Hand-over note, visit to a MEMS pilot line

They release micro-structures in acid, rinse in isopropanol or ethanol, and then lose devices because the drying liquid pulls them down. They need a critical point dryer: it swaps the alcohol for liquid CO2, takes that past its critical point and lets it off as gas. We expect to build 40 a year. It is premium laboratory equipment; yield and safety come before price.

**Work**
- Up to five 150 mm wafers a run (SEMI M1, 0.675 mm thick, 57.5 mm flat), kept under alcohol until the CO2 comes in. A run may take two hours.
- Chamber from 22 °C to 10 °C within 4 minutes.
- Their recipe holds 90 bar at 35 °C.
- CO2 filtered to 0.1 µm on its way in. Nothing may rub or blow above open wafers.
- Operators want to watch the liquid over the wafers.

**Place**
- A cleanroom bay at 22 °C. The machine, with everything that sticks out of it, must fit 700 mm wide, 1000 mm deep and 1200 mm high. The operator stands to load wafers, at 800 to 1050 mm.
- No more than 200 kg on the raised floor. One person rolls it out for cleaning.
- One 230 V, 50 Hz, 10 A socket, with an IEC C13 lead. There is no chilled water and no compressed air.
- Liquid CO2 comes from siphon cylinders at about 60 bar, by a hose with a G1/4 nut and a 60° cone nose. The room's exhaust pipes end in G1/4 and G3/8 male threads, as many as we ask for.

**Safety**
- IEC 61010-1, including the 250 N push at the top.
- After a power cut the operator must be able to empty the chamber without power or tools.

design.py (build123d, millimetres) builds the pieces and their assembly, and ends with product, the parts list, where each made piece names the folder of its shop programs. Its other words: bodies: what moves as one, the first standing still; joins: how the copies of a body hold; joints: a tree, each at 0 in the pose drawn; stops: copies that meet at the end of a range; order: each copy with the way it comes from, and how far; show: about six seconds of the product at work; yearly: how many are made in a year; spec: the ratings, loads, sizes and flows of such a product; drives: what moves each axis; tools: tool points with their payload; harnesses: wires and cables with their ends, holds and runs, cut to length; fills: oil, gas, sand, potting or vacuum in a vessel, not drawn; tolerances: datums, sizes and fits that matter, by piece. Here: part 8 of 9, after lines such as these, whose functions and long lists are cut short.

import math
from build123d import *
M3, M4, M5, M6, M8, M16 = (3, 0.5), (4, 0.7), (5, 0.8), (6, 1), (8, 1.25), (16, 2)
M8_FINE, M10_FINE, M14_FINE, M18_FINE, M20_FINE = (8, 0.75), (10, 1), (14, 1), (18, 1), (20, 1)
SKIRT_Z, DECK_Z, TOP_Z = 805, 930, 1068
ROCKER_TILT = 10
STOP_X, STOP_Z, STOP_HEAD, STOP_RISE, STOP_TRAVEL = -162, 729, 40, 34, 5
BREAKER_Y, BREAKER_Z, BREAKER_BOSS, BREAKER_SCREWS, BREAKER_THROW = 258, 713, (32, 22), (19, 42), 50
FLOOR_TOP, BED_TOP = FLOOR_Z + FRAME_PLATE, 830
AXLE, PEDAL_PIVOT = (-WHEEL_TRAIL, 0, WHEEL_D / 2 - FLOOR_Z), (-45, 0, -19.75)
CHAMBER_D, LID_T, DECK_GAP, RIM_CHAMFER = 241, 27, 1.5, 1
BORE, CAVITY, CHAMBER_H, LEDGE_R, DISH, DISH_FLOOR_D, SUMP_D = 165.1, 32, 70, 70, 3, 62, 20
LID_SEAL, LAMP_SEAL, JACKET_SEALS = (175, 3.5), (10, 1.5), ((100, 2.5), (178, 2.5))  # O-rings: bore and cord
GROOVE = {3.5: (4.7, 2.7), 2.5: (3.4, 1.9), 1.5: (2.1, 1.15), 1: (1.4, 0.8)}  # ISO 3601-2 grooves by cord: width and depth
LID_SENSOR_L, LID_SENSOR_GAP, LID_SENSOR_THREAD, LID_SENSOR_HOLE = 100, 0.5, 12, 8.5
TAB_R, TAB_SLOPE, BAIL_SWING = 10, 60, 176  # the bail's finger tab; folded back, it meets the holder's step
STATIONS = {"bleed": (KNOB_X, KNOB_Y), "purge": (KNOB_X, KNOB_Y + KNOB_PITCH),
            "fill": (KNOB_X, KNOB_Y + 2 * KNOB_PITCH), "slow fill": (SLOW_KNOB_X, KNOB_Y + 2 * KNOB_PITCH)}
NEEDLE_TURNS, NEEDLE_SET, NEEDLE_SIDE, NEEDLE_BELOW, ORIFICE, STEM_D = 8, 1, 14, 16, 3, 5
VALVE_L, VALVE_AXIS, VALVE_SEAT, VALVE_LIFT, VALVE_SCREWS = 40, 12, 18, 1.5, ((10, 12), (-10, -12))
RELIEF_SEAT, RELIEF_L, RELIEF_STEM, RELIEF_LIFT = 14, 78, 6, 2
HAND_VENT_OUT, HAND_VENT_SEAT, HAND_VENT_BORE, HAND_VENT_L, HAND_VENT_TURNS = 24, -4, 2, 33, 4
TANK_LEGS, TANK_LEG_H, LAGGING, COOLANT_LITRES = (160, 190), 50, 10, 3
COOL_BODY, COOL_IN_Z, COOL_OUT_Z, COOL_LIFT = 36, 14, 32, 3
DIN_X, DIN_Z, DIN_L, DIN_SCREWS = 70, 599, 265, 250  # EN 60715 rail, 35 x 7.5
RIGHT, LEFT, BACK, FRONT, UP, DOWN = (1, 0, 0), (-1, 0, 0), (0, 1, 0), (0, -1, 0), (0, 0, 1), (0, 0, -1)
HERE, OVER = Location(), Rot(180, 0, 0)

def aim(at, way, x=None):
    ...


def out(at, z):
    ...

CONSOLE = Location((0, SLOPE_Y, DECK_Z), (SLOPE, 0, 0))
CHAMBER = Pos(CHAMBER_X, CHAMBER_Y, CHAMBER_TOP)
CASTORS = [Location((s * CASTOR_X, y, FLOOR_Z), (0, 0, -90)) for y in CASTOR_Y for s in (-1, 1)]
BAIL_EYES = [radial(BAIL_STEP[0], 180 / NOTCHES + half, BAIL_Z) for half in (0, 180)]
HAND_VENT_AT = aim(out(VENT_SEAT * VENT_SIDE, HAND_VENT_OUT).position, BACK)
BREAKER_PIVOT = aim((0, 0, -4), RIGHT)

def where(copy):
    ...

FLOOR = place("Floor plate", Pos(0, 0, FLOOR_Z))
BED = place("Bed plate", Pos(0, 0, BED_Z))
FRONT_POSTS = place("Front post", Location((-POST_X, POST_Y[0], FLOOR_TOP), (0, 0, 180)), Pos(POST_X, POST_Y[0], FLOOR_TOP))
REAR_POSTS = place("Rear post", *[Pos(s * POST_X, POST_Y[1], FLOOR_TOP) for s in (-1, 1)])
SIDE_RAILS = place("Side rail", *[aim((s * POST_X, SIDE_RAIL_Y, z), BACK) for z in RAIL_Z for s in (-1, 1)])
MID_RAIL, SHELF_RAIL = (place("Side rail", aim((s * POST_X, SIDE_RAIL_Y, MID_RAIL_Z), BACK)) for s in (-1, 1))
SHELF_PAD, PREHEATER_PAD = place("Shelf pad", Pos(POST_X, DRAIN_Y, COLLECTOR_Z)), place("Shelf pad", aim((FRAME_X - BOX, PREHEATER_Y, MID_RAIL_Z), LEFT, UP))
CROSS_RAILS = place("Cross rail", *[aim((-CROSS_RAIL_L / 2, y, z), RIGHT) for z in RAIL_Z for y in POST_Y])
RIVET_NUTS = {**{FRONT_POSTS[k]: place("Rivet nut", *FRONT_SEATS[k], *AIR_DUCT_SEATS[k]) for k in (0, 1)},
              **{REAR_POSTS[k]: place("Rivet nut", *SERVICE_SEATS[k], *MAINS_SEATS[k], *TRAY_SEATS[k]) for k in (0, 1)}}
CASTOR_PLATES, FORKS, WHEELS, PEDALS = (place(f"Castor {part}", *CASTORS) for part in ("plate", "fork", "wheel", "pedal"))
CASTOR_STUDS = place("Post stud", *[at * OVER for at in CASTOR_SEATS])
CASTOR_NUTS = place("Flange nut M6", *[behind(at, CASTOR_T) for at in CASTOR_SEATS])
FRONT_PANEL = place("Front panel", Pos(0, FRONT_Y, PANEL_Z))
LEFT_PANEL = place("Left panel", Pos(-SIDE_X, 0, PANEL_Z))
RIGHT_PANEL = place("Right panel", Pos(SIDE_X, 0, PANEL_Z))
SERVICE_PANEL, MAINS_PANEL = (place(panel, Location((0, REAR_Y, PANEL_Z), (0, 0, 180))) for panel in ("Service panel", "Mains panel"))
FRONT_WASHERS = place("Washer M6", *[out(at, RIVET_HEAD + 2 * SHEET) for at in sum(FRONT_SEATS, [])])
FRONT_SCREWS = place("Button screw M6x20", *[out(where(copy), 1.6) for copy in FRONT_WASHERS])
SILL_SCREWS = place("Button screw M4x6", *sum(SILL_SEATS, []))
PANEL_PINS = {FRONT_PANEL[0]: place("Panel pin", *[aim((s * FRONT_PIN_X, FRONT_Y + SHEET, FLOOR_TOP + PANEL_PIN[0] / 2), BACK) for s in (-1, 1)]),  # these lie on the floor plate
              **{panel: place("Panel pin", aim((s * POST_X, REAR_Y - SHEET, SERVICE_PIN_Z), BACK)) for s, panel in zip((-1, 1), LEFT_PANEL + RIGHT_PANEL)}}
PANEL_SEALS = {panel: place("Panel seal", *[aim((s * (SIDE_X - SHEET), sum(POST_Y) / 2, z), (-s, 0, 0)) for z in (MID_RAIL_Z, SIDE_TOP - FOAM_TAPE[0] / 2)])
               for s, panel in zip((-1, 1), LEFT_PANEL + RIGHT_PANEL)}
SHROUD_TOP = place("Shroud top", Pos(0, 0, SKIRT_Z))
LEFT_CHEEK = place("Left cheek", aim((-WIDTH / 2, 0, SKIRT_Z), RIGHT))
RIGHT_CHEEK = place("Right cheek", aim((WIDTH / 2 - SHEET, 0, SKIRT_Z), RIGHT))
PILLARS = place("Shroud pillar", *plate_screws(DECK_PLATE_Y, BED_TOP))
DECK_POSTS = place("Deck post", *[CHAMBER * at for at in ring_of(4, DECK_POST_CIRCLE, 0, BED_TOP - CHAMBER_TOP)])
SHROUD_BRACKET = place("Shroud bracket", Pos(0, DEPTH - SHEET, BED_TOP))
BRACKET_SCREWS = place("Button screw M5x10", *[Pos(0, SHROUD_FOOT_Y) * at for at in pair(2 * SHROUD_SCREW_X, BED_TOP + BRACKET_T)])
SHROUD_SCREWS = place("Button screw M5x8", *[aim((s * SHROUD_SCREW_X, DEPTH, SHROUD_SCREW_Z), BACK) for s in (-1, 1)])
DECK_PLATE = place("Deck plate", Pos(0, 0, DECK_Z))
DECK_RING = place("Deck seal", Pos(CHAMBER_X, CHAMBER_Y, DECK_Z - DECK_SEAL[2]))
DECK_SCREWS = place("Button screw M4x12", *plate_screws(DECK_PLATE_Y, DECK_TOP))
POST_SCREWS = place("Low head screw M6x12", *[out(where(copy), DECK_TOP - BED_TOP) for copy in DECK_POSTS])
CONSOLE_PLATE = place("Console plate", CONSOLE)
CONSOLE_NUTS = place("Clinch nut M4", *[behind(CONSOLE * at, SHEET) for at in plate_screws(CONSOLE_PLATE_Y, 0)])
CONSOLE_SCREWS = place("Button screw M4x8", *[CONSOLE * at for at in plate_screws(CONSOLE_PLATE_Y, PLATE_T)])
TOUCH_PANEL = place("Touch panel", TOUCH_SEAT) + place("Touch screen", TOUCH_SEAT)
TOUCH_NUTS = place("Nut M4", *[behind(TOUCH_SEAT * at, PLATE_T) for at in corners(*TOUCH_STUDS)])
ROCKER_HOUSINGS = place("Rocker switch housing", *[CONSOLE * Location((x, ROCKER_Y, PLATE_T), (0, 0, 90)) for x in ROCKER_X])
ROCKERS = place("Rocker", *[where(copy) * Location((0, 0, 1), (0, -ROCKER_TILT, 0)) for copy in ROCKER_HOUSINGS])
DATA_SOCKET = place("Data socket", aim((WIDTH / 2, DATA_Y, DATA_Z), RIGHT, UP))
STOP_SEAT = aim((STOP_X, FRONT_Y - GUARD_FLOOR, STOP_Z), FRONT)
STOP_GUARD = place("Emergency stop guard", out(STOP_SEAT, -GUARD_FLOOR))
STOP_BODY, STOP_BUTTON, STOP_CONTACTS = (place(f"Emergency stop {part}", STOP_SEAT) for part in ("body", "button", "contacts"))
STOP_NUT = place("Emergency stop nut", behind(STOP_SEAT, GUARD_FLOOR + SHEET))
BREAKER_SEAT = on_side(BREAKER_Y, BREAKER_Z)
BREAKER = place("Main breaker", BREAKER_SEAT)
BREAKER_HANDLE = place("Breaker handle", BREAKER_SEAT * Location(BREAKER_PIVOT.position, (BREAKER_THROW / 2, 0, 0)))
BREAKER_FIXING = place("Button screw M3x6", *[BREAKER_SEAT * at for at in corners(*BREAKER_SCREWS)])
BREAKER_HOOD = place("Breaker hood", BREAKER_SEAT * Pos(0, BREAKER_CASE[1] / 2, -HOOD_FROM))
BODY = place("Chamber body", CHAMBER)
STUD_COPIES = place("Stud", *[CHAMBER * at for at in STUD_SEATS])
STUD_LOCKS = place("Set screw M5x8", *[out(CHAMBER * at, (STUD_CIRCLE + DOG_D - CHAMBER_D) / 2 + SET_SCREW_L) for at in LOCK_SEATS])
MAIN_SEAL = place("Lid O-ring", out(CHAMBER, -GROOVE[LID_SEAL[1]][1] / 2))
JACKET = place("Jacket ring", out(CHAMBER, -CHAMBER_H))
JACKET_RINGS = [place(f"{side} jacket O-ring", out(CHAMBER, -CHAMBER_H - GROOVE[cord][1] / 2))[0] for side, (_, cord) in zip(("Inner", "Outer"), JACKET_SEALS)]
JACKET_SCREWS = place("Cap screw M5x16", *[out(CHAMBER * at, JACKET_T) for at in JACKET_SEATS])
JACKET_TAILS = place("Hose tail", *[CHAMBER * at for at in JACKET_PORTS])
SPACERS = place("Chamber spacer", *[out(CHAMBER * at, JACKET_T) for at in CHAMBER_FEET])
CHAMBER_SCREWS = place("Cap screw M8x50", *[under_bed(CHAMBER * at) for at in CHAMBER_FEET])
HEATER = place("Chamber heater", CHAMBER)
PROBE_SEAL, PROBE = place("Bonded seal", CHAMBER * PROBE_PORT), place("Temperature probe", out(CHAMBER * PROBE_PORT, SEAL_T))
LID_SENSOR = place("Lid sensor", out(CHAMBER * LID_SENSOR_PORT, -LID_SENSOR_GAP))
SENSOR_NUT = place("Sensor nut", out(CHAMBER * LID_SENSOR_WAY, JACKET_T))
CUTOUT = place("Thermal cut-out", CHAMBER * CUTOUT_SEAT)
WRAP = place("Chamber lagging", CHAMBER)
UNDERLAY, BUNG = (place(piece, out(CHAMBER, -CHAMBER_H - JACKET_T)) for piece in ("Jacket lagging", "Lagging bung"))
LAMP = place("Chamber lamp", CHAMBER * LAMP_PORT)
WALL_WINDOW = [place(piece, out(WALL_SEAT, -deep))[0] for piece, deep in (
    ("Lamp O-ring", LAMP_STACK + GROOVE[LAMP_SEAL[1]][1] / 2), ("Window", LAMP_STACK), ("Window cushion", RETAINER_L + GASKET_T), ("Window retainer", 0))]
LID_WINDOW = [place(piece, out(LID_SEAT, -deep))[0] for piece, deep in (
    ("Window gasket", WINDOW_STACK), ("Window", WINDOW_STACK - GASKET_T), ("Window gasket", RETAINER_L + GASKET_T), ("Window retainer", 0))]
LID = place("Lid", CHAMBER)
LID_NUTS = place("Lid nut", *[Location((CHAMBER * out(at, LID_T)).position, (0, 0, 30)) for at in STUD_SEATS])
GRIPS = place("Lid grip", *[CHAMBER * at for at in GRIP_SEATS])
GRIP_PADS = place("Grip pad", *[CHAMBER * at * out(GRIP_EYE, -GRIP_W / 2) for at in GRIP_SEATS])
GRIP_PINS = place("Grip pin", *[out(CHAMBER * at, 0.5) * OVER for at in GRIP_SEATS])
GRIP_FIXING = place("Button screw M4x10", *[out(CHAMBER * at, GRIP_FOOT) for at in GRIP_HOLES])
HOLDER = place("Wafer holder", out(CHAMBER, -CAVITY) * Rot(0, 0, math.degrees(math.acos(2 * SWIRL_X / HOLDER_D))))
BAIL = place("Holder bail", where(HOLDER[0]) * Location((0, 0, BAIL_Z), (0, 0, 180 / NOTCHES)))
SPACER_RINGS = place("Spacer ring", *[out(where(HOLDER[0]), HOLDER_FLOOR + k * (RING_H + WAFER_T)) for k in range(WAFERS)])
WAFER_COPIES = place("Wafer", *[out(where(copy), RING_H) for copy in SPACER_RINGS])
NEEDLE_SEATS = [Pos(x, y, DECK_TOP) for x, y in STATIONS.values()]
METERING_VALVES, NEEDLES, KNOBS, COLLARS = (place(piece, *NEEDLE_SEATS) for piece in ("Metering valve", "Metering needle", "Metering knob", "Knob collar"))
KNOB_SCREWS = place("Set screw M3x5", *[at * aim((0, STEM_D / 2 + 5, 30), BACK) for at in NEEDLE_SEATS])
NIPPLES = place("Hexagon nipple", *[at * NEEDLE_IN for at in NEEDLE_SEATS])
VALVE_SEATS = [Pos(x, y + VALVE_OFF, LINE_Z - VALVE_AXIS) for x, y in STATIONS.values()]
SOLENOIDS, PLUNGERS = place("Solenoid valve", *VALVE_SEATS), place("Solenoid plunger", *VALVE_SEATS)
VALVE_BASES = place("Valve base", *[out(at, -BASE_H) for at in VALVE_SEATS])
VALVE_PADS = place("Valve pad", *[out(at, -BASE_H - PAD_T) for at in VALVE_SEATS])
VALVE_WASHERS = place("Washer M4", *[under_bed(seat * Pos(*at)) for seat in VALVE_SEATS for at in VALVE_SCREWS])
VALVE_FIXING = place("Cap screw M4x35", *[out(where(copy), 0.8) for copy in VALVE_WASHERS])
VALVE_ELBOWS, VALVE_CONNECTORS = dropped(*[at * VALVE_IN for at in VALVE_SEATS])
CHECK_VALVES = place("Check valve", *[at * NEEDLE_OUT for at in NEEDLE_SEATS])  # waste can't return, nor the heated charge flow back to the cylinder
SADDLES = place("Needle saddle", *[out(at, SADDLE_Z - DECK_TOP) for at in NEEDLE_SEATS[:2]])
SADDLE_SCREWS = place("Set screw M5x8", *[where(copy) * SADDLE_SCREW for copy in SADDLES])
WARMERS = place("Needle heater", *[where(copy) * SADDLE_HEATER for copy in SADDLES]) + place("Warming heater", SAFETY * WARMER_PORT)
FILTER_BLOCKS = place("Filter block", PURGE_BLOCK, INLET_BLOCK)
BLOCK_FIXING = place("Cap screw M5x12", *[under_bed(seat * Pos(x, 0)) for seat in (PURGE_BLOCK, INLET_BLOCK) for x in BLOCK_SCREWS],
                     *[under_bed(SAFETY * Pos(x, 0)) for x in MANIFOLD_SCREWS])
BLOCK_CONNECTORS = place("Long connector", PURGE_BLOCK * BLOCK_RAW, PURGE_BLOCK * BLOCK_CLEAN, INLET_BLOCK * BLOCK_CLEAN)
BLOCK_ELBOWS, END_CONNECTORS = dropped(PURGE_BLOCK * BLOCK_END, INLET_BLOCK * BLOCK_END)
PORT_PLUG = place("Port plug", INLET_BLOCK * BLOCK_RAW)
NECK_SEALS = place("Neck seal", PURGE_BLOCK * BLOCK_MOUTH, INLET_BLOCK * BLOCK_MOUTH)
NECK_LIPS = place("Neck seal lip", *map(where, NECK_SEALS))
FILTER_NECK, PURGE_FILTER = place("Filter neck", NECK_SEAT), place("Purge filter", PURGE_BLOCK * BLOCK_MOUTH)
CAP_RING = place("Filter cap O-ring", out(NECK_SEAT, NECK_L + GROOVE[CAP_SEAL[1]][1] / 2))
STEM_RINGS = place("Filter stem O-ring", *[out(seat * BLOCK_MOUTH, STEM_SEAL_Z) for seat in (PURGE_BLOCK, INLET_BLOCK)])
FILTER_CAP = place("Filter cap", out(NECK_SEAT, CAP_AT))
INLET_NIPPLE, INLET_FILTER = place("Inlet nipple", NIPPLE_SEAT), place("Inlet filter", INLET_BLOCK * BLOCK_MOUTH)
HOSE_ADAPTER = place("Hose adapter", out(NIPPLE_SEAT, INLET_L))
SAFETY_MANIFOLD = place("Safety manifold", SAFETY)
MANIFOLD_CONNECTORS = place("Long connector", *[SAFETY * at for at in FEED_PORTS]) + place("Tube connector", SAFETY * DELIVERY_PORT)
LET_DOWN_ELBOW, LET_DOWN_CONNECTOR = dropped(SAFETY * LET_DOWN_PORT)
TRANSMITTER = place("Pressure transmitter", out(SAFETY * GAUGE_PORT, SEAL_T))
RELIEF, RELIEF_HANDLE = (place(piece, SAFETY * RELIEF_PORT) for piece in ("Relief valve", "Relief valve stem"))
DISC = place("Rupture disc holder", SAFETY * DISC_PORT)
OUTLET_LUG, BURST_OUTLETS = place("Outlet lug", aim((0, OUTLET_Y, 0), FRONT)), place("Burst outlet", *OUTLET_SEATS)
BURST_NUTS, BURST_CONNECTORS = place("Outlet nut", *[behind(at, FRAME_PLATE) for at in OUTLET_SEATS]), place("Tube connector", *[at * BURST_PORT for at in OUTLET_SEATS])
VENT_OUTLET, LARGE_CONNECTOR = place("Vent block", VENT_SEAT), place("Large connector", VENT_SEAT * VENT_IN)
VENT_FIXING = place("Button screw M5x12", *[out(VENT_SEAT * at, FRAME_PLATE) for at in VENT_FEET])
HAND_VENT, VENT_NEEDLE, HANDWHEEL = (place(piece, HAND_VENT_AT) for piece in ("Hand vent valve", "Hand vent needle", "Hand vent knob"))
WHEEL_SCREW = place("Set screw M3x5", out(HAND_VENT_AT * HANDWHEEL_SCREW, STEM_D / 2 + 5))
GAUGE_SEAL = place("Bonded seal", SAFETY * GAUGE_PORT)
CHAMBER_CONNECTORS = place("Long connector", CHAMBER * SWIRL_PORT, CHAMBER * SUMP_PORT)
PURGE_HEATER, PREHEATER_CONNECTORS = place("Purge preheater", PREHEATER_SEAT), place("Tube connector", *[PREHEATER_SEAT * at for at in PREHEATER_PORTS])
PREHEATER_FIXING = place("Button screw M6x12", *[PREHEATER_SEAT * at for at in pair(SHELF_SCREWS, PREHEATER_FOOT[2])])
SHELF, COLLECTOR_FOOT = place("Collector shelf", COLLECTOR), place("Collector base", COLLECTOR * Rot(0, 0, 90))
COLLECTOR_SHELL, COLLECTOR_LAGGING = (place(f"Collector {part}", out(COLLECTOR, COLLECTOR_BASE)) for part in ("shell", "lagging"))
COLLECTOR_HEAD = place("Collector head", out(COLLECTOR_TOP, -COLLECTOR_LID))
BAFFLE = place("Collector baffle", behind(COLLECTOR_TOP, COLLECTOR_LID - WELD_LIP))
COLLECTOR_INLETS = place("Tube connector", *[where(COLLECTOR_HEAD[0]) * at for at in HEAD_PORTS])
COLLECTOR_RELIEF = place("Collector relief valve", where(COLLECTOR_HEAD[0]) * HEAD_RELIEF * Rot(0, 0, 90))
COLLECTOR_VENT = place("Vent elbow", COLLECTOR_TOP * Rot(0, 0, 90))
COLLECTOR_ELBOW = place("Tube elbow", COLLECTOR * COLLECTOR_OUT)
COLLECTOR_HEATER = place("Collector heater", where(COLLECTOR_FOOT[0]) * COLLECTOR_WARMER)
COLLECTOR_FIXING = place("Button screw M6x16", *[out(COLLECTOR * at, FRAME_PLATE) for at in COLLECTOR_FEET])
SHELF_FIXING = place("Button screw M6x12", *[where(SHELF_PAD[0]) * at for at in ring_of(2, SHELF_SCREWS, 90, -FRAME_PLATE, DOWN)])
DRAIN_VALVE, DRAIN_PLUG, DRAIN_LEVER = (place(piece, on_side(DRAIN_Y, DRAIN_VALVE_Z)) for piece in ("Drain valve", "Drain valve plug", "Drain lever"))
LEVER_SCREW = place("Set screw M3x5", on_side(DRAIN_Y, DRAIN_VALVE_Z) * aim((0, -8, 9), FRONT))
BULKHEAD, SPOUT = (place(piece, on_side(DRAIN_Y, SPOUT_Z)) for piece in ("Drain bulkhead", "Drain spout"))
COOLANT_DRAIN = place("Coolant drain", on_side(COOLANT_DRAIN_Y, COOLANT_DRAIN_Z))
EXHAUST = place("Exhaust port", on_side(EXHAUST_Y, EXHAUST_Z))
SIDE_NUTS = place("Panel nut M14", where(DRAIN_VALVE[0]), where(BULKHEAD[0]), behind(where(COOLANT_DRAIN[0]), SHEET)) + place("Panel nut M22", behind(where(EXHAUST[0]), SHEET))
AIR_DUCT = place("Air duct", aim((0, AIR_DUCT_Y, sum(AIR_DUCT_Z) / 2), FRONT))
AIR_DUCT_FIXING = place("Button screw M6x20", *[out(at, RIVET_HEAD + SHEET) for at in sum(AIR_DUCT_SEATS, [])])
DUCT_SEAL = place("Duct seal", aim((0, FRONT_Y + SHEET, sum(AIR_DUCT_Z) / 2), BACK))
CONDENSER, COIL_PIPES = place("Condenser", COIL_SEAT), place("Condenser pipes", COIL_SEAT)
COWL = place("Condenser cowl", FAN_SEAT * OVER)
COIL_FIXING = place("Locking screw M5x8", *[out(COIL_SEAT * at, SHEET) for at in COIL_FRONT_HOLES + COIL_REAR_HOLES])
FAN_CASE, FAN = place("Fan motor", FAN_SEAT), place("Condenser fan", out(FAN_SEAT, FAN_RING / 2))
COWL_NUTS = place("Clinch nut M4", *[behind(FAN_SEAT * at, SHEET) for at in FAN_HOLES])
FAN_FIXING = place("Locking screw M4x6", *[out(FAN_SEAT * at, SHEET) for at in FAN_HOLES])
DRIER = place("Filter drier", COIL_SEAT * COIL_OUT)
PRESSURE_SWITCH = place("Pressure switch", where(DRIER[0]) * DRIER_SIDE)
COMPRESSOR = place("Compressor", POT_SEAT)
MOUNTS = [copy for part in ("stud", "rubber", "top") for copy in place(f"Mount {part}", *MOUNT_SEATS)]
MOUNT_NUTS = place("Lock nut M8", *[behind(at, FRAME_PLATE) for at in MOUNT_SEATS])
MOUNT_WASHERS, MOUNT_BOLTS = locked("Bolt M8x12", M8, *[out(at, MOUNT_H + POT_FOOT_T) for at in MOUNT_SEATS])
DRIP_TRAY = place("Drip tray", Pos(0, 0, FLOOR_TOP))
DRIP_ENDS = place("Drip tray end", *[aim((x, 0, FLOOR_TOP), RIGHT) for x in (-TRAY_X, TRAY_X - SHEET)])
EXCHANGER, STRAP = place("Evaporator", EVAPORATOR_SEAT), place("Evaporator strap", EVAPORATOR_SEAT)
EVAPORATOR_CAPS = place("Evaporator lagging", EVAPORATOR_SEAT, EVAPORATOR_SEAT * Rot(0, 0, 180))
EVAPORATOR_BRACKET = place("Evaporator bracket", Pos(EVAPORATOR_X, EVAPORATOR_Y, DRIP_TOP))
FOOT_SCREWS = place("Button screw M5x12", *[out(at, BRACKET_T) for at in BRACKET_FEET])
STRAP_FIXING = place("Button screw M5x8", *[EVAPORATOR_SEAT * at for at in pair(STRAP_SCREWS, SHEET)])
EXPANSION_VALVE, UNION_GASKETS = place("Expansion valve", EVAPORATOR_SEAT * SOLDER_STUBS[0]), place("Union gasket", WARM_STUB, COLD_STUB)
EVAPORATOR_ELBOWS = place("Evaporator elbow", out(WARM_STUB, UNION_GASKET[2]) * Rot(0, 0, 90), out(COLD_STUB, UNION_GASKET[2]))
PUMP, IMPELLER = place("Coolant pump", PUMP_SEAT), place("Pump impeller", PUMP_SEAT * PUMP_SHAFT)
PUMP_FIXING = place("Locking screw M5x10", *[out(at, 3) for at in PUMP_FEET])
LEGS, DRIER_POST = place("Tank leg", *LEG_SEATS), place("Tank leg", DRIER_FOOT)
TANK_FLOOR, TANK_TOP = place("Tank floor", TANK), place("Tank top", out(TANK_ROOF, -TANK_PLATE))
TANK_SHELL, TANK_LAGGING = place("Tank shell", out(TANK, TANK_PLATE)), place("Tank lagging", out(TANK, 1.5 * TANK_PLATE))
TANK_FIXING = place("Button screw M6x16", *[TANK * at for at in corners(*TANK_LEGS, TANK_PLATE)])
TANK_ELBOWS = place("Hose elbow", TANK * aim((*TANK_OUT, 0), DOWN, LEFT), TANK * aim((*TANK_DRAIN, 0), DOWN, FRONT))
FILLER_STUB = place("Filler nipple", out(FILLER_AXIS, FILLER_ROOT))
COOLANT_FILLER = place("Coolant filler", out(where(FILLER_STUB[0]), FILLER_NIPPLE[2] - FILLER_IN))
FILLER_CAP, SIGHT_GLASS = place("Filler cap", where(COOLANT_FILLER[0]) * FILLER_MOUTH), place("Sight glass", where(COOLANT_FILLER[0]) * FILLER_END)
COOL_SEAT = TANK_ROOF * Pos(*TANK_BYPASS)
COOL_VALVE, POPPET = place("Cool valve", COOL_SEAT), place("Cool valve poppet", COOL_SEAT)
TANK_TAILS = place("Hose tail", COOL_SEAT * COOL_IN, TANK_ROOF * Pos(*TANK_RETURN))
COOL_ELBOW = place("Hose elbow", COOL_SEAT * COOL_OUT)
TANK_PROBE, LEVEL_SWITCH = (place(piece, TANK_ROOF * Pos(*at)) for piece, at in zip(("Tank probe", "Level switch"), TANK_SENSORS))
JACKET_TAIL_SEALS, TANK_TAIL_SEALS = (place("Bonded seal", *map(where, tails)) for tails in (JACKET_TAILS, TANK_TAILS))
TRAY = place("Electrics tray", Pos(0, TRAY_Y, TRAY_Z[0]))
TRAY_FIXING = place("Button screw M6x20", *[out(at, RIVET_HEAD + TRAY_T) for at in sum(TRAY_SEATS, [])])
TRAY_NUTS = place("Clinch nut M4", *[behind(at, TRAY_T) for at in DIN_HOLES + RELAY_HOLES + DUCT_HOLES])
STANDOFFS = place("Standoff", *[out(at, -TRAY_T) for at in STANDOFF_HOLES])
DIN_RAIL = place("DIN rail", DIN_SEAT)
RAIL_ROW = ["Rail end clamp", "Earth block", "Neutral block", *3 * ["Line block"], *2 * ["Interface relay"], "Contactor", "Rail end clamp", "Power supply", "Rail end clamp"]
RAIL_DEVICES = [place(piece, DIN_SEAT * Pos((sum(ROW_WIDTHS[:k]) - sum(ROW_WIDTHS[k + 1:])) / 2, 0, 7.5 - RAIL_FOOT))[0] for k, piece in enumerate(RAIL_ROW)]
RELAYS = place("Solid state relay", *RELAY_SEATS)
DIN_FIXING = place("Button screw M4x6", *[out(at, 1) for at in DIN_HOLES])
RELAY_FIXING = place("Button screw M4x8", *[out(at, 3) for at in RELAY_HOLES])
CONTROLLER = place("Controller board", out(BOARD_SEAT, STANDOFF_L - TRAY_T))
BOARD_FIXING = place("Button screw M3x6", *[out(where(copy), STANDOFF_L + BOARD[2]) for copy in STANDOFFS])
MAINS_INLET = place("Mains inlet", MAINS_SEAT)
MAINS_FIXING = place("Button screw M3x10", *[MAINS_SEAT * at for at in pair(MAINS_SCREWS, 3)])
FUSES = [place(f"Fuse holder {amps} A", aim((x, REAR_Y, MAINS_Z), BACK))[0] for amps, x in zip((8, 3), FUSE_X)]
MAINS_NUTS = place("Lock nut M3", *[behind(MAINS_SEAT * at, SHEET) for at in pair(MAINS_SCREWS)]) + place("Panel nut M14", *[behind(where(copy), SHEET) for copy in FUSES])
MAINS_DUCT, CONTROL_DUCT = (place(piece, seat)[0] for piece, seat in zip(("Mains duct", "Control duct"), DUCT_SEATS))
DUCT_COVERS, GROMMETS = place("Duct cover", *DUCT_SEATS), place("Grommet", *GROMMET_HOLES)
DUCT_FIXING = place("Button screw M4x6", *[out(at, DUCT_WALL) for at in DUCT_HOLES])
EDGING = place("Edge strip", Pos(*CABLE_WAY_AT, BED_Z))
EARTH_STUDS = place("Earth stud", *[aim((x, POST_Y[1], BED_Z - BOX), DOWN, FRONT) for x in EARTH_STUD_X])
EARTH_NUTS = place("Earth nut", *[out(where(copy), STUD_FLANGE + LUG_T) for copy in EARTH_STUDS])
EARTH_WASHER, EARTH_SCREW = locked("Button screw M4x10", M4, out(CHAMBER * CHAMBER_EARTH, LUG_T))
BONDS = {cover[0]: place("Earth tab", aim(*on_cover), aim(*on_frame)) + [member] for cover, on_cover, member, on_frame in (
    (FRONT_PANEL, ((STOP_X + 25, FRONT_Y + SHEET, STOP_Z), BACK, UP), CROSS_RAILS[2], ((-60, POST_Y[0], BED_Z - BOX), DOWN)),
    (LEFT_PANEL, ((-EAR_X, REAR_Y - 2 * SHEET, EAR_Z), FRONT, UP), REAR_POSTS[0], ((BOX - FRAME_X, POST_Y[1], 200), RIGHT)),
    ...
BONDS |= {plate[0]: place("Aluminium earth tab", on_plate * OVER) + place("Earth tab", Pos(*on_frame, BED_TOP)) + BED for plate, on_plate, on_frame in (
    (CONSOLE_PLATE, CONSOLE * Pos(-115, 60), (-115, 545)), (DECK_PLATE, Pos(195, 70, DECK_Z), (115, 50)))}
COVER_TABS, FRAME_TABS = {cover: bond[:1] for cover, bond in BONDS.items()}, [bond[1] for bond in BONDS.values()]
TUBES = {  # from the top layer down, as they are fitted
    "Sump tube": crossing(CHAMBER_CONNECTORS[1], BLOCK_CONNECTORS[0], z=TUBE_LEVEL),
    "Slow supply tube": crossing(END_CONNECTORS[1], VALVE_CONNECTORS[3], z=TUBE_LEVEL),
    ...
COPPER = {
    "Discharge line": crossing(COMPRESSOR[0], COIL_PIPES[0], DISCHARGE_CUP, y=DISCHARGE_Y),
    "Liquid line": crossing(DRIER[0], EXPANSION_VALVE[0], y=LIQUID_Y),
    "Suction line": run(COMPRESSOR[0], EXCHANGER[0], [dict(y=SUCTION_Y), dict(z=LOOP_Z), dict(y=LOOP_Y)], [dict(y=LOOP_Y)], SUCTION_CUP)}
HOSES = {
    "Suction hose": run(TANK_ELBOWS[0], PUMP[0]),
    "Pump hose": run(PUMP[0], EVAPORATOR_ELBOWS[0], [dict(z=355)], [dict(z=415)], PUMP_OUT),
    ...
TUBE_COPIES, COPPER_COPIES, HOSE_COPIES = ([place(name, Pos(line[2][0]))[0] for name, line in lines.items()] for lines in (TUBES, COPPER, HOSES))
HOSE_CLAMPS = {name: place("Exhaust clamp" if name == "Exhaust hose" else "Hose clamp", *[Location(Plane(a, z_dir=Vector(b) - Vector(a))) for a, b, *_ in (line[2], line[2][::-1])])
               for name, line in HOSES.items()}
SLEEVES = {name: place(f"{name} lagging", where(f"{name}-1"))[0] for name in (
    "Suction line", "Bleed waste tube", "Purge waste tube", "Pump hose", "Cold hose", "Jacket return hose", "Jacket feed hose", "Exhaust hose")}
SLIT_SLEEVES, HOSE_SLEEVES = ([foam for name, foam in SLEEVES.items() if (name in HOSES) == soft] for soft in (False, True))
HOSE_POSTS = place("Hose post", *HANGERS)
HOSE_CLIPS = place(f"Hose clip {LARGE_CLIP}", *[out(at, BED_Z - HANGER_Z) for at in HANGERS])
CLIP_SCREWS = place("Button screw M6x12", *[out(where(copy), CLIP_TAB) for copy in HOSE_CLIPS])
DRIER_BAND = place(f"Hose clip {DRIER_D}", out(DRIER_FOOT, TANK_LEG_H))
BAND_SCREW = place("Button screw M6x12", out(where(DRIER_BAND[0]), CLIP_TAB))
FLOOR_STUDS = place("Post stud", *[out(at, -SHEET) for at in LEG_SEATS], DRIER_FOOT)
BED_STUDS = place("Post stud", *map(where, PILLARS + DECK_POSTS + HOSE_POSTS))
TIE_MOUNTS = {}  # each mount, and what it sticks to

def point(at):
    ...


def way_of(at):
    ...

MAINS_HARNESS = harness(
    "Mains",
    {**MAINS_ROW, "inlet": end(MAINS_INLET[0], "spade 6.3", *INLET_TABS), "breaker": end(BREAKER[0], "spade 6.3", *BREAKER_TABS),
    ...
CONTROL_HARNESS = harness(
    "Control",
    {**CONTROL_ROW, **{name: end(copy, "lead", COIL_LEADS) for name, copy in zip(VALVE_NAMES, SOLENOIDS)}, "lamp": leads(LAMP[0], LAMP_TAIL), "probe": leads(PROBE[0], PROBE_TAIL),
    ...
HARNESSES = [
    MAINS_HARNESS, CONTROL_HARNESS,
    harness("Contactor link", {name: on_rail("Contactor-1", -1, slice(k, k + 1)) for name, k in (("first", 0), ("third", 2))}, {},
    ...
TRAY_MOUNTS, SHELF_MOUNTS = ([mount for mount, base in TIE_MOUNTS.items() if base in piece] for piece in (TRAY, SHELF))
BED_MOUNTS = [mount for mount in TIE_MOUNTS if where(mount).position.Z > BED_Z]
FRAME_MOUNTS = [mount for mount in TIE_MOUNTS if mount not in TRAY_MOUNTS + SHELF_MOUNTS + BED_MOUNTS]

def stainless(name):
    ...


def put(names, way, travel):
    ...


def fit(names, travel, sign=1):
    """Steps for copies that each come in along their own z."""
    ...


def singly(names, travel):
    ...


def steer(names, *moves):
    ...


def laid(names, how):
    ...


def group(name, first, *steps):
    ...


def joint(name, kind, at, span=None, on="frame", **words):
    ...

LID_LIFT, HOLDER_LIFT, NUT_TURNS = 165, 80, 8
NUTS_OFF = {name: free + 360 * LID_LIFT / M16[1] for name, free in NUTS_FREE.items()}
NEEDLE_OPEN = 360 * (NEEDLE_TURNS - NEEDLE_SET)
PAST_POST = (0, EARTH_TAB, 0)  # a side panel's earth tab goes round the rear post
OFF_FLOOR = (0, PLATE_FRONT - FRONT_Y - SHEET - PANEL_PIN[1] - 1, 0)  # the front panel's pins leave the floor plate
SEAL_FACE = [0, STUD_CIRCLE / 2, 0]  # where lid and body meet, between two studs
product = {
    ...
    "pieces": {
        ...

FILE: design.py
        "Nut M4": {"bought": "ISO4032 M4"},
        "Lock nut M8": stainless("ISO7040 M8"),
        "Bolt M8x12": {"bought": "ISO4017 M8x12"},
        "Button screw M3x6": stainless("ISO7380 M3x6"),
        "Button screw M3x10": stainless("ISO7380 M3x10"),
        "Button screw M4x6": stainless("ISO7380 M4x6"),
        "Button screw M4x8": stainless("ISO7380 M4x8"),
        "Button screw M4x10": stainless("ISO7380 M4x10"),
        "Button screw M4x12": stainless("ISO7380 M4x12"),
        "Button screw M5x8": stainless("ISO7380 M5x8"),
        "Button screw M5x10": stainless("ISO7380 M5x10"),
        "Button screw M5x12": stainless("ISO7380 M5x12"),
        "Button screw M6x12": stainless("ISO7380 M6x12"),
        "Button screw M6x16": stainless("ISO7380 M6x16"),
        "Button screw M6x20": stainless("ISO7380 M6x20"),
        "Cap screw M4x35": stainless("ISO4762 M4x35"),
        "Cap screw M5x12": stainless("ISO4762 M5x12"),
        "Cap screw M5x16": stainless("ISO4762 M5x16"),
        "Cap screw M8x50": stainless("ISO4762 M8x50"),
    },
    "bodies": {
        "frame": [],
        "lid": LID + GRIPS + GRIP_PADS + GRIP_PINS + GRIP_FIXING + LID_WINDOW,
        **{name: [copy] for name, copy in zip(NUTS_OFF, LID_NUTS)},
        "holder": HOLDER + SPACER_RINGS + WAFER_COPIES, "bail": BAIL,
        **{f"{name} needle": [NEEDLES[k], KNOBS[k], KNOB_SCREWS[k]] for k, name in enumerate(STATIONS)},
        **{f"{name} valve": [PLUNGERS[k]] for k, name in enumerate(STATIONS)},
        "hand vent": VENT_NEEDLE + HANDWHEEL + WHEEL_SCREW, "relief valve": RELIEF_HANDLE, "cool valve": POPPET, "pump": IMPELLER, "fan": FAN,
        "drain lever": DRAIN_PLUG + DRAIN_LEVER + LEVER_SCREW, "emergency stop": STOP_BUTTON, "breaker": BREAKER_HANDLE,
        **{f"rocker {k + 1}": [copy] for k, copy in enumerate(ROCKERS)},
        **{f"{name} {k + 1}": [parts[k]] for k in range(4) for name, parts in (("castor", FORKS), ("wheel", WHEELS), ("brake", PEDALS))},
    },
    "joins": [
        *[[post, plate, "weld"] for post in FRONT_POSTS + REAR_POSTS for plate in FLOOR + BED],  # MIG fillets
        *[[rail, post, "weld"] for k, rail in enumerate(SIDE_RAILS + MID_RAIL + SHELF_RAIL) for post in (FRONT_POSTS[k % 2], REAR_POSTS[k % 2])],
        *[[rail, post, "weld"] for k, rail in enumerate(CROSS_RAILS) for post in (FRONT_POSTS, REAR_POSTS)[k % 2]],
        *[[rails[k], (FLOOR + BED)[k // 2], "weld"] for rails in (SIDE_RAILS, CROSS_RAILS) for k in range(4)],  # stitched
        [*OUTLET_LUG, CROSS_RAILS[3], "weld"], *[[pad, *SHELF_RAIL, "weld"] for pad in SHELF_PAD + PREHEATER_PAD],
        *[[*SHROUD_TOP, side, "weld"] for side in LEFT_CHEEK + RIGHT_CHEEK],  # TIG, ground flush
        *[[*COLLECTOR_SHELL, end, "weld"] for end in COLLECTOR_FOOT + COLLECTOR_HEAD], [*BAFFLE, *COLLECTOR_HEAD, "weld"],  # TIG
        *[[*TANK_SHELL, end, "weld"] for end in TANK_FLOOR + TANK_TOP + FILLER_STUB], *[[*TANK_LAGGING, wall, "glue"] for wall in TANK_SHELL + TANK_TOP],
        *[[*DRIP_TRAY, end, "weld"] for end in DRIP_ENDS], [*COLLECTOR_LAGGING, *COLLECTOR_SHELL, "glue"],
        *[[tape, panel, "glue"] for panel, tapes in PANEL_SEALS.items() for tape in tapes], [*DUCT_SEAL, *FRONT_PANEL, "glue"], [*DECK_RING, *DECK_PLATE, "glue"],
        *[[nut, tube, "crimp"] for tube, nuts in RIVET_NUTS.items() for nut in nuts],
        *[[nut, *SHROUD_TOP, "press"] for nut in CONSOLE_NUTS], *[[nut, *TRAY, "press"] for nut in TRAY_NUTS + STANDOFFS], *[[nut, *COWL, "press"] for nut in COWL_NUTS],
        *[[inner, outer, "press"] for inner, outer in zip(GRIP_PADS + GRIP_PINS, GRIPS + GRIP_PADS)],
        *[[ring, part, "press"] for parts in (PURGE_FILTER + INLET_FILTER, FILTER_BLOCKS) for ring, part in zip(STEM_RINGS, parts)],  # only the ring's squeeze: an element pulls out by hand
        *[[upper, lower, "rests"] for upper, lower in zip(SPACER_RINGS + WAFER_COPIES, HOLDER + WAFER_COPIES[:-1] + SPACER_RINGS)],
        *[[f"{name}-1", end, "crimp"] for name, line in TUBES.items() for end in line[:2]],  # ferrules, swaged on by a nut that can be undone
        *[[f"{name}-1", end, "solder"] for name, line in COPPER.items() for end in line[:2]],  # silver-brazed by torch, as are drier and expansion valve
        *[[*DRIER, unit, "solder"] for unit in COIL_PIPES + PRESSURE_SWITCH], [*EXPANSION_VALVE, *EXCHANGER, "solder"], [*DRIER_BAND, *DRIER, "clamp"],
        *[[f"{name}-1", end, "press"] for name, line in HOSES.items() for end in line[:2]],  # stretched over the barbs
        *[[band, f"{name}-1", "crimp"] for name, bands in HOSE_CLAMPS.items() for band in bands],
        *[[clip, line, "clamp"] for clip, line in zip(HOSE_CLIPS, 2 * [SLEEVES["Exhaust hose"]] + [SLEEVES["Jacket return hose"], SLEEVES["Jacket feed hose"]])],
        *[[foam, f"{name}-1", "glue"] for name, foam in SLEEVES.items() if name != "Exhaust hose"], *[[cap, *EXCHANGER, "glue"] for cap in EVAPORATOR_CAPS], *[[*WRAP, part, "glue"] for part in BODY + JACKET],
        *[[housing, *CONSOLE_PLATE, "snap"] for housing in ROCKER_HOUSINGS], [*DATA_SOCKET, *RIGHT_CHEEK, "snap"],
        *[[device, *DIN_RAIL, "clamp"] for device, piece in zip(RAIL_DEVICES, RAIL_ROW) if piece == "Rail end clamp"],
        [*HEATER, *BODY, "glue"],  # heat-conducting silicone cement
        [*TOUCH_PANEL, "glue"], [*MAIN_SEAL, *BODY, "rests"], *[[*UNDERLAY, part, "glue"] for part in JACKET + BUNG], [*BREAKER_HOOD, *BREAKER, "glue"],
        *[[stud, CROSS_RAILS[3], "weld"] for stud in EARTH_STUDS],  # studs and tabs by capacitor discharge, masked for coating
        *[[stud, *FLOOR, "weld"] for stud in FLOOR_STUDS + CASTOR_STUDS], *[[stud, *BED, "weld"] for stud in BED_STUDS],
        *[[pin, panel, "weld"] for panel, pins in PANEL_PINS.items() for pin in pins],
        *[[tab, base, "weld"] for cover, (*tabs, member) in BONDS.items() for tab, base in zip(tabs, (cover, member))],
        *[[cover, duct, "snap"] for cover, duct in zip(DUCT_COVERS, (MAINS_DUCT, CONTROL_DUCT))], *[[ring, *TRAY, "snap"] for ring in GROMMETS],
        *[[mount, base, "glue"] for mount, base in TIE_MOUNTS.items()], [*EDGING, *BED, "glue"],
    ],

    "joints": [
        *[joint(name, "screw", where(copy), (0, NUTS_OFF[name]), pitch=M16[1], comes_out=True) for name, copy in zip(NUTS_OFF, LID_NUTS)],
        joint("lid", "slide", CHAMBER, (0, LID_LIFT), comes_out=True, holds_by="hand", after=NUTS_OFF),
        joint("holder", "slide", where(HOLDER[0]), (0, HOLDER_LIFT), comes_out=True, holds_by="hand", after={**NUTS_OFF, "lid": LID_LIFT}),
        joint("bail", "hinge", where(HOLDER[0]) * BAIL_EYES[0], (0, BAIL_SWING), "holder", slack=True, after={**NUTS_OFF, "lid": LID_LIFT}),
        *[joint(f"{name} needle", "screw", NEEDLE_SEATS[k], (-360 * NEEDLE_SET, NEEDLE_OPEN), pitch=M8_FINE[1],
                holds_by=[NEEDLES[k], METERING_VALVES[k]]) for k, name in enumerate(STATIONS)],
        *[joint(f"{name} valve", "slide", out(VALVE_SEATS[k], VALVE_SEAT), (0, VALVE_LIFT)) for k, name in enumerate(STATIONS)],
        joint("hand vent", "screw", HAND_VENT_AT, (0, 360 * HAND_VENT_TURNS), pitch=M8_FINE[1], holds_by=VENT_NEEDLE + HAND_VENT),
        joint("relief valve", "slide", out(where(RELIEF[0]), RELIEF_SEAT), (0, RELIEF_LIFT), holds_by=RELIEF_HANDLE + RELIEF),
        joint("cool valve", "slide", COOL_SEAT * OVER, (0, COOL_LIFT)),
        joint("pump", "hinge", where(IMPELLER[0])),
        joint("fan", "hinge", where(FAN[0])),
        joint("drain lever", "hinge", where(DRAIN_LEVER[0]), (0, 90), holds_by=DRAIN_PLUG + DRAIN_VALVE),
        joint("emergency stop", "slide", STOP_SEAT * OVER, (0, STOP_TRAVEL), holds_by=STOP_BUTTON + STOP_BODY),
        joint("breaker", "hinge", BREAKER_SEAT * BREAKER_PIVOT * OVER, (0, BREAKER_THROW), holds_by=BREAKER_HANDLE + BREAKER),
        *[joint(f"rocker {k + 1}", "hinge", where(copy) * aim((0, 0, 0), BACK), (0, 2 * ROCKER_TILT), holds_by=[copy, ROCKER_HOUSINGS[k]]) for k, copy in enumerate(ROCKERS)],
        *[joint(f"castor {k + 1}", "hinge", at) for k, at in enumerate(CASTORS)],
        *[joint(f"wheel {k + 1}", "hinge", at * aim(AXLE, BACK), on=f"castor {k + 1}") for k, at in enumerate(CASTORS)],
        *[joint(f"brake {k + 1}", "hinge", at * aim(PEDAL_PIVOT, FRONT), (0, 15), f"castor {k + 1}", holds_by=[PEDALS[k], FORKS[k]]) for k, at in enumerate(CASTORS)],
    ],
    "stops": [
        {"joint": "lid", "at": 0, "between": LID + BODY},
        {"joint": "holder", "at": 0, "between": HOLDER + BODY},
        {"joint": "hand vent", "at": 0, "between": VENT_NEEDLE + HAND_VENT},
        *[{"joint": f"{name} needle", "at": -360 * NEEDLE_SET, "between": [NEEDLES[k], METERING_VALVES[k]]} for k, name in enumerate(STATIONS)],
    ],
    "drives": [
        *[{"joint": f"{name} valve", "by": [SOLENOIDS[k], PLUNGERS[k]], "rated": 60, "peak": 80, "speed": 50} for k, name in enumerate(STATIONS)],
        {"joint": "cool valve", "by": COOL_VALVE + POPPET, "rated": 15, "peak": 20, "speed": 100},
        {"joint": "pump", "by": PUMP + IMPELLER, "rated": 0.03, "peak": 0.05, "speed": 28800},
        {"joint": "fan", "by": FAN_CASE + FAN, "rated": 0.07, "peak": 0.1, "speed": 7800},
    ],
    "tools": [{"on": HOLDER[0], "at": point(where(SPACER_RINGS[0])), "payload_kg": 0.14}],
    "fills": [{"in": TANK_SHELL[0], "of": "water with 40% glycol", "litres": COOLANT_LITRES}],
    "tolerances": {
        "Chamber body": {"general": "ISO 2768-mK", "datums": [SEAL_FACE, [BORE / 2, 0, -CAVITY / 2]], "features": [
            {"at": [BORE / 2, 0, -CAVITY / 2], "size": [-0.1, 0.1], "ra": 0.4}, {"at": [(LID_SEAL[0] + LID_SEAL[1]) / 2, 0, -GROOVE[LID_SEAL[1]][1]], "place": 0.05, "ra": 0.8}]},
        "Lid": {"general": "ISO 2768-mK", "datums": [SEAL_FACE, [CHAMBER_D / 2, 0, LID_T / 2]], "features": [{"at": SEAL_FACE, "place": 0.05, "ra": 0.4}]},
    },
    "harnesses": HARNESSES,  # laid before the covers; an end on a cover is plugged as that cover goes on
    "order": [
        {"put": FLOOR}, put(FRONT_POSTS + REAR_POSTS, UP, 50), put(SIDE_RAILS + MID_RAIL + SHELF_RAIL, UP, 50), put(CROSS_RAILS, UP, 50), put(BED, UP, 50),
        put(OUTLET_LUG, DOWN, 10), put(SHELF_PAD, DOWN, 20), put(PREHEATER_PAD, LEFT, 20), *singly(FLOOR_STUDS + BED_STUDS, 45), *fit(CASTOR_STUDS, 20),
        *fit(EARTH_STUDS + FRAME_TABS, 10), *fit(sum(RIVET_NUTS.values(), []), 20), *singly(FRAME_MOUNTS, 40),
        *laid(EDGING, "wound"),  # pushed onto the edge from the roll
        group("drip tray", DRIP_TRAY, put(DRIP_ENDS[:1], LEFT, 10), put(DRIP_ENDS[1:], RIGHT, 10)), put(["@drip tray"], UP, 40),
        *[put(list(castor), DOWN, 30) for castor in zip(CASTOR_PLATES, FORKS, WHEELS, PEDALS)],
        *[steer(CASTOR_NUTS[k::4] + CASTOR_NUTS[k + 1::4], (0, 0, -10), (aside, 0, 0), (0, 0, -100)) for k, aside in ((0, -20), (2, 20))],

        *fit(VALVE_PADS, 10), *fit(VALVE_BASES, 10),
        *[step for k, name in enumerate(STATIONS) for step in (
            group(f"{name} station", [SOLENOIDS[k], PLUNGERS[k]], *singly([VALVE_ELBOWS[k], VALVE_CONNECTORS[k]], 12), put([NIPPLES[k]], FRONT, 12),
                  put([METERING_VALVES[k], NEEDLES[k]], FRONT, 12), put([CHECK_VALVES[k]], DOWN, 12),
                  *[put([saddle], FRONT, 30) for saddle in SADDLES[k:k + 1]], *fit(SADDLE_SCREWS[k:k + 1], 12)),
            put([f"@{name} station"], UP, 40))],
        *fit(VALVE_WASHERS, 70), *fit(VALVE_FIXING + WARMERS[:2], 70),
        group("chamber", BODY, *fit(STUD_COPIES, 40), *fit(STUD_LOCKS + PROBE_SEAL, 15), *singly(WALL_WINDOW, 35),
              *fit(LAMP + CHAMBER_CONNECTORS + PROBE + CUTOUT, 50),
              put(JACKET_RINGS, DOWN, 50), put(JACKET, DOWN, 50), *fit(JACKET_SCREWS + JACKET_TAIL_SEALS, 20), *fit(JACKET_TAILS, 20),
              put(LID_SENSOR, DOWN, LID_SENSOR_L), *fit(SENSOR_NUT, 25), *laid(HEATER + WRAP, "wound"), put(UNDERLAY, DOWN, 50), put(BUNG, DOWN, 50)),
        put(SPACERS, UP, 10), put(["@chamber"], UP, 130), *fit(CHAMBER_SCREWS, 80),
        group("manifold", SAFETY_MANIFOLD, *fit(GAUGE_SEAL, 5), *fit(RELIEF + RELIEF_HANDLE, 35),
              *fit(MANIFOLD_CONNECTORS[2:] + LET_DOWN_ELBOW + TRANSMITTER + DISC + WARMERS[2:], 35), put(["Delivery tube-1"], UP, 20)),
        put(["@manifold"], BACK, 20), *fit(FILTER_BLOCKS, 10), *fit(BLOCK_ELBOWS, 10),
        *fit(BLOCK_FIXING + BLOCK_CONNECTORS + END_CONNECTORS + PORT_PLUG + MANIFOLD_CONNECTORS[:2] + LET_DOWN_CONNECTOR, 130),
        *[put([tube], DOWN, 130) for tube in TUBE_COPIES[:-4]],
        *[step for k in (0, 1) for step in (
            put([BURST_NUTS[k]], DOWN, 70), group(f"outlet {k + 1}", [BURST_OUTLETS[k]], *fit([BURST_CONNECTORS[k]], 12)), put([f"@outlet {k + 1}"], BACK, 50))],
        group("collector", COLLECTOR_HEAD, *fit(BAFFLE, 20), put(COLLECTOR_SHELL, DOWN, 70), put(COLLECTOR_FOOT, DOWN, 20), *fit(COLLECTOR_LAGGING, 200),
              *fit(COLLECTOR_VENT, 15), *fit(COLLECTOR_INLETS + COLLECTOR_RELIEF + COLLECTOR_HEATER, 90), put(SHELF, DOWN, 20), *fit(COLLECTOR_FIXING + COLLECTOR_ELBOW + SHELF_MOUNTS, 20)),
        steer(["@collector"], (0, 0, -25), (-60, 0, 0), (0, -260, 0)), *fit(SHELF_FIXING, 25),
        put(["Blow-off tube-1"], BACK, 30),
        group("vent", VENT_OUTLET, *fit(LARGE_CONNECTOR, 15), put(HAND_VENT + VENT_NEEDLE, RIGHT, 15)), put(["@vent"], BACK, 100), *singly(VENT_FIXING, 50),
        group("preheater", PURGE_HEATER, *fit(PREHEATER_CONNECTORS, 12)), steer(["@preheater"], (0, 0, -25), (-60, 0, 0)), *fit(PREHEATER_FIXING, 50),
        group("drain line", DRAIN_VALVE + DRAIN_PLUG, put(["Drain tube-1"], UP, 20), put(["Spout tube-1"], DOWN, 20), put(BULKHEAD, DOWN, 20)),
        put(["@drain line"], RIGHT, 150),

        *[put(MOUNTS[k::4], UP, 60) for k in range(4)], *fit(MOUNT_NUTS, 15), put(COMPRESSOR, UP, 40), *singly(MOUNT_WASHERS + MOUNT_BOLTS, 30), *fit(DRIER_POST, 45),
        group("cowl", COWL, *fit(COWL_NUTS, 10), put(FAN_CASE + FAN, BACK, 20), *fit(FAN_FIXING, 15)),
        group("condenser", AIR_DUCT, put(CONDENSER + COIL_PIPES, BACK, 20), put(["@cowl"], BACK, 60), *fit(COIL_FIXING, 15),
              *fit(DRIER, 15), *fit(PRESSURE_SWITCH, 15)),
        put(["@condenser"], FRONT, 250), *fit(AIR_DUCT_FIXING, 25), put(DRIER_BAND, BACK, 50), *fit(BAND_SCREW, 30), put(COPPER_COPIES, BACK, 20),
        group("evaporator", EXCHANGER, *fit(UNION_GASKETS, 5), *fit(EXPANSION_VALVE + EVAPORATOR_ELBOWS, 20),
              put(EVAPORATOR_BRACKET, BACK, 60), *fit(STRAP, 60), *fit(STRAP_FIXING, 12)),
        steer(["@evaporator"], (0, 10, 0), (0, 0, 40)), *singly(FOOT_SCREWS, 45), *laid(EVAPORATOR_CAPS + SLIT_SLEEVES, "opened"), *fit(LEGS, 45),
        group("tank", TANK_FLOOR, *fit(TANK_SHELL, 20), *fit(TANK_TOP, 20), *fit(FILLER_STUB, 10), *laid(TANK_LAGGING, "opened"), *fit(TANK_ELBOWS, 15),
              *fit(COOL_VALVE + POPPET, 15), *fit(TANK_TAIL_SEALS, 5), *fit(TANK_TAILS + COOL_ELBOW, 10), *fit(TANK_PROBE + LEVEL_SWITCH, 160), put(HOSE_COPIES[:1], LEFT, 25)),
        put(["@tank"], UP, 40), *singly(TANK_FIXING, 20), steer(PUMP + IMPELLER, (-20, 0, 0), (0, 0, 40)), *singly(PUMP_FIXING, 70),
        *singly(COOLANT_FILLER + SIGHT_GLASS, 20),

        group("electrics", TRAY, *fit(TRAY_NUTS + TRAY_MOUNTS, 10), put(STANDOFFS, FRONT, 15), *fit(GROMMETS + RELAYS + CONTROLLER + [MAINS_DUCT, CONTROL_DUCT], 20),
              *fit(RELAY_FIXING + BOARD_FIXING + DUCT_FIXING, 90),
              group("rail", DIN_RAIL, *[put([device], LEFT, DIN_L + 30) for device in sorted(RAIL_DEVICES, key=lambda copy: -where(copy).position.X)]),
              put(["@rail"], BACK, 140), *fit(DIN_FIXING, 20)),
        put(["@electrics"], BACK, 160), *fit(TRAY_FIXING, 25),
        group("right side", RIGHT_PANEL, *fit(COVER_TABS[RIGHT_PANEL[0]] + PANEL_PINS[RIGHT_PANEL[0]], 20), *fit(PANEL_SEALS[RIGHT_PANEL[0]], 20),
              put(BREAKER + BREAKER_HANDLE, LEFT, 20), *fit(BREAKER_FIXING, 10), put(BREAKER_HOOD, UP, 20)),
        steer(["@right side"], (17, 0, 0), PAST_POST, (100, 0, 0)),
        *fit(COOLANT_DRAIN + EXHAUST, 35), *singly(SIDE_NUTS, 45), *fit(SPOUT + DRAIN_LEVER, 20), *fit(LEVER_SCREW, 8),
        *fit(HOSE_POSTS, 90), *fit(HOSE_CLIPS, 5),
        *laid(HOSE_COPIES[1:] + HOSE_SLEEVES + sum(HOSE_CLAMPS.values(), []), "threaded"),  # lagging and clamps go on before a hose is pushed home
        *fit(CLIP_SCREWS, 15),

        *fit(PILLARS + DECK_POSTS + SHROUD_BRACKET, 20), *singly(BED_MOUNTS, 8), *fit(BRACKET_SCREWS, 15),
        *fit(EARTH_WASHER, 20), *fit(EARTH_NUTS + EARTH_SCREW + DUCT_COVERS, 20),
        group("shroud", SHROUD_TOP, *fit(CONSOLE_NUTS + COVER_TABS[SHROUD_TOP[0]], 10), put(LEFT_CHEEK, LEFT, 20), put(RIGHT_CHEEK, RIGHT, 20)),
        put(["@shroud"], UP, 200), *fit(SHROUD_SCREWS + DATA_SOCKET, 20),
        group("neck", FILTER_NECK, put(NECK_SEALS[:1] + NECK_LIPS[:1], LEFT, 15)), put(["@neck"], RIGHT, 30),
        *[step for name, element, ring in zip(("purge element", "inlet element"), PURGE_FILTER + INLET_FILTER, STEM_RINGS) for step in (
            group(name, [element], put([ring], LEFT, 5)), put([f"@{name}"], RIGHT, 120))],
        group("nipple", INLET_NIPPLE, put(NECK_SEALS[1:] + NECK_LIPS[1:], LEFT, 15)), put(["@nipple"], RIGHT, 40), *fit(CAP_RING, 40), *fit(HOSE_ADAPTER + FILTER_CAP, 30),
        group("deck", DECK_PLATE, put(DECK_RING + COVER_TABS[DECK_PLATE[0]], DOWN, 10)),
        put(["@deck"], UP, 55), *fit(DECK_SCREWS + POST_SCREWS + COLLARS, 40), *fit(KNOBS, 35), *fit(KNOB_SCREWS, 12),
        group("console", CONSOLE_PLATE, *fit(COVER_TABS[CONSOLE_PLATE[0]] + TOUCH_PANEL, 45), *fit(TOUCH_NUTS, 15),
              *[put(list(switch), way_of(CONSOLE), 30) for switch in zip(ROCKER_HOUSINGS, ROCKERS)]),
        put(["@console"], way_of(CONSOLE), 50), *fit(CONSOLE_SCREWS, 15),

        group("front", FRONT_PANEL, *fit(COVER_TABS[FRONT_PANEL[0]] + PANEL_PINS[FRONT_PANEL[0]], 10), *fit(DUCT_SEAL + STOP_GUARD, 10),
              *fit(STOP_BODY + STOP_BUTTON, 60), *fit(STOP_NUT, 20), *fit(STOP_CONTACTS, 10, -1)),

        group("left side", LEFT_PANEL, *fit(COVER_TABS[LEFT_PANEL[0]] + PANEL_PINS[LEFT_PANEL[0]], 20), *fit(PANEL_SEALS[LEFT_PANEL[0]], 20)),
        group("service side", SERVICE_PANEL, *fit(COVER_TABS[SERVICE_PANEL[0]], 10)),
        steer(["@front"], OFF_FLOOR, (0, 0, SKIRT_Z - BED_TOP - 2), (0, -70, 0)),
        steer(["@left side"], PAST_POST, (-70, 0, 0)), *fit(FRONT_WASHERS, 10), *fit(FRONT_SCREWS + SILL_SCREWS, 25),
        group("mains", MAINS_PANEL, *fit(COVER_TABS[MAINS_PANEL[0]] + MAINS_INLET + FUSES, 45), *fit(MAINS_FIXING, 15), *fit(MAINS_NUTS, 45)),
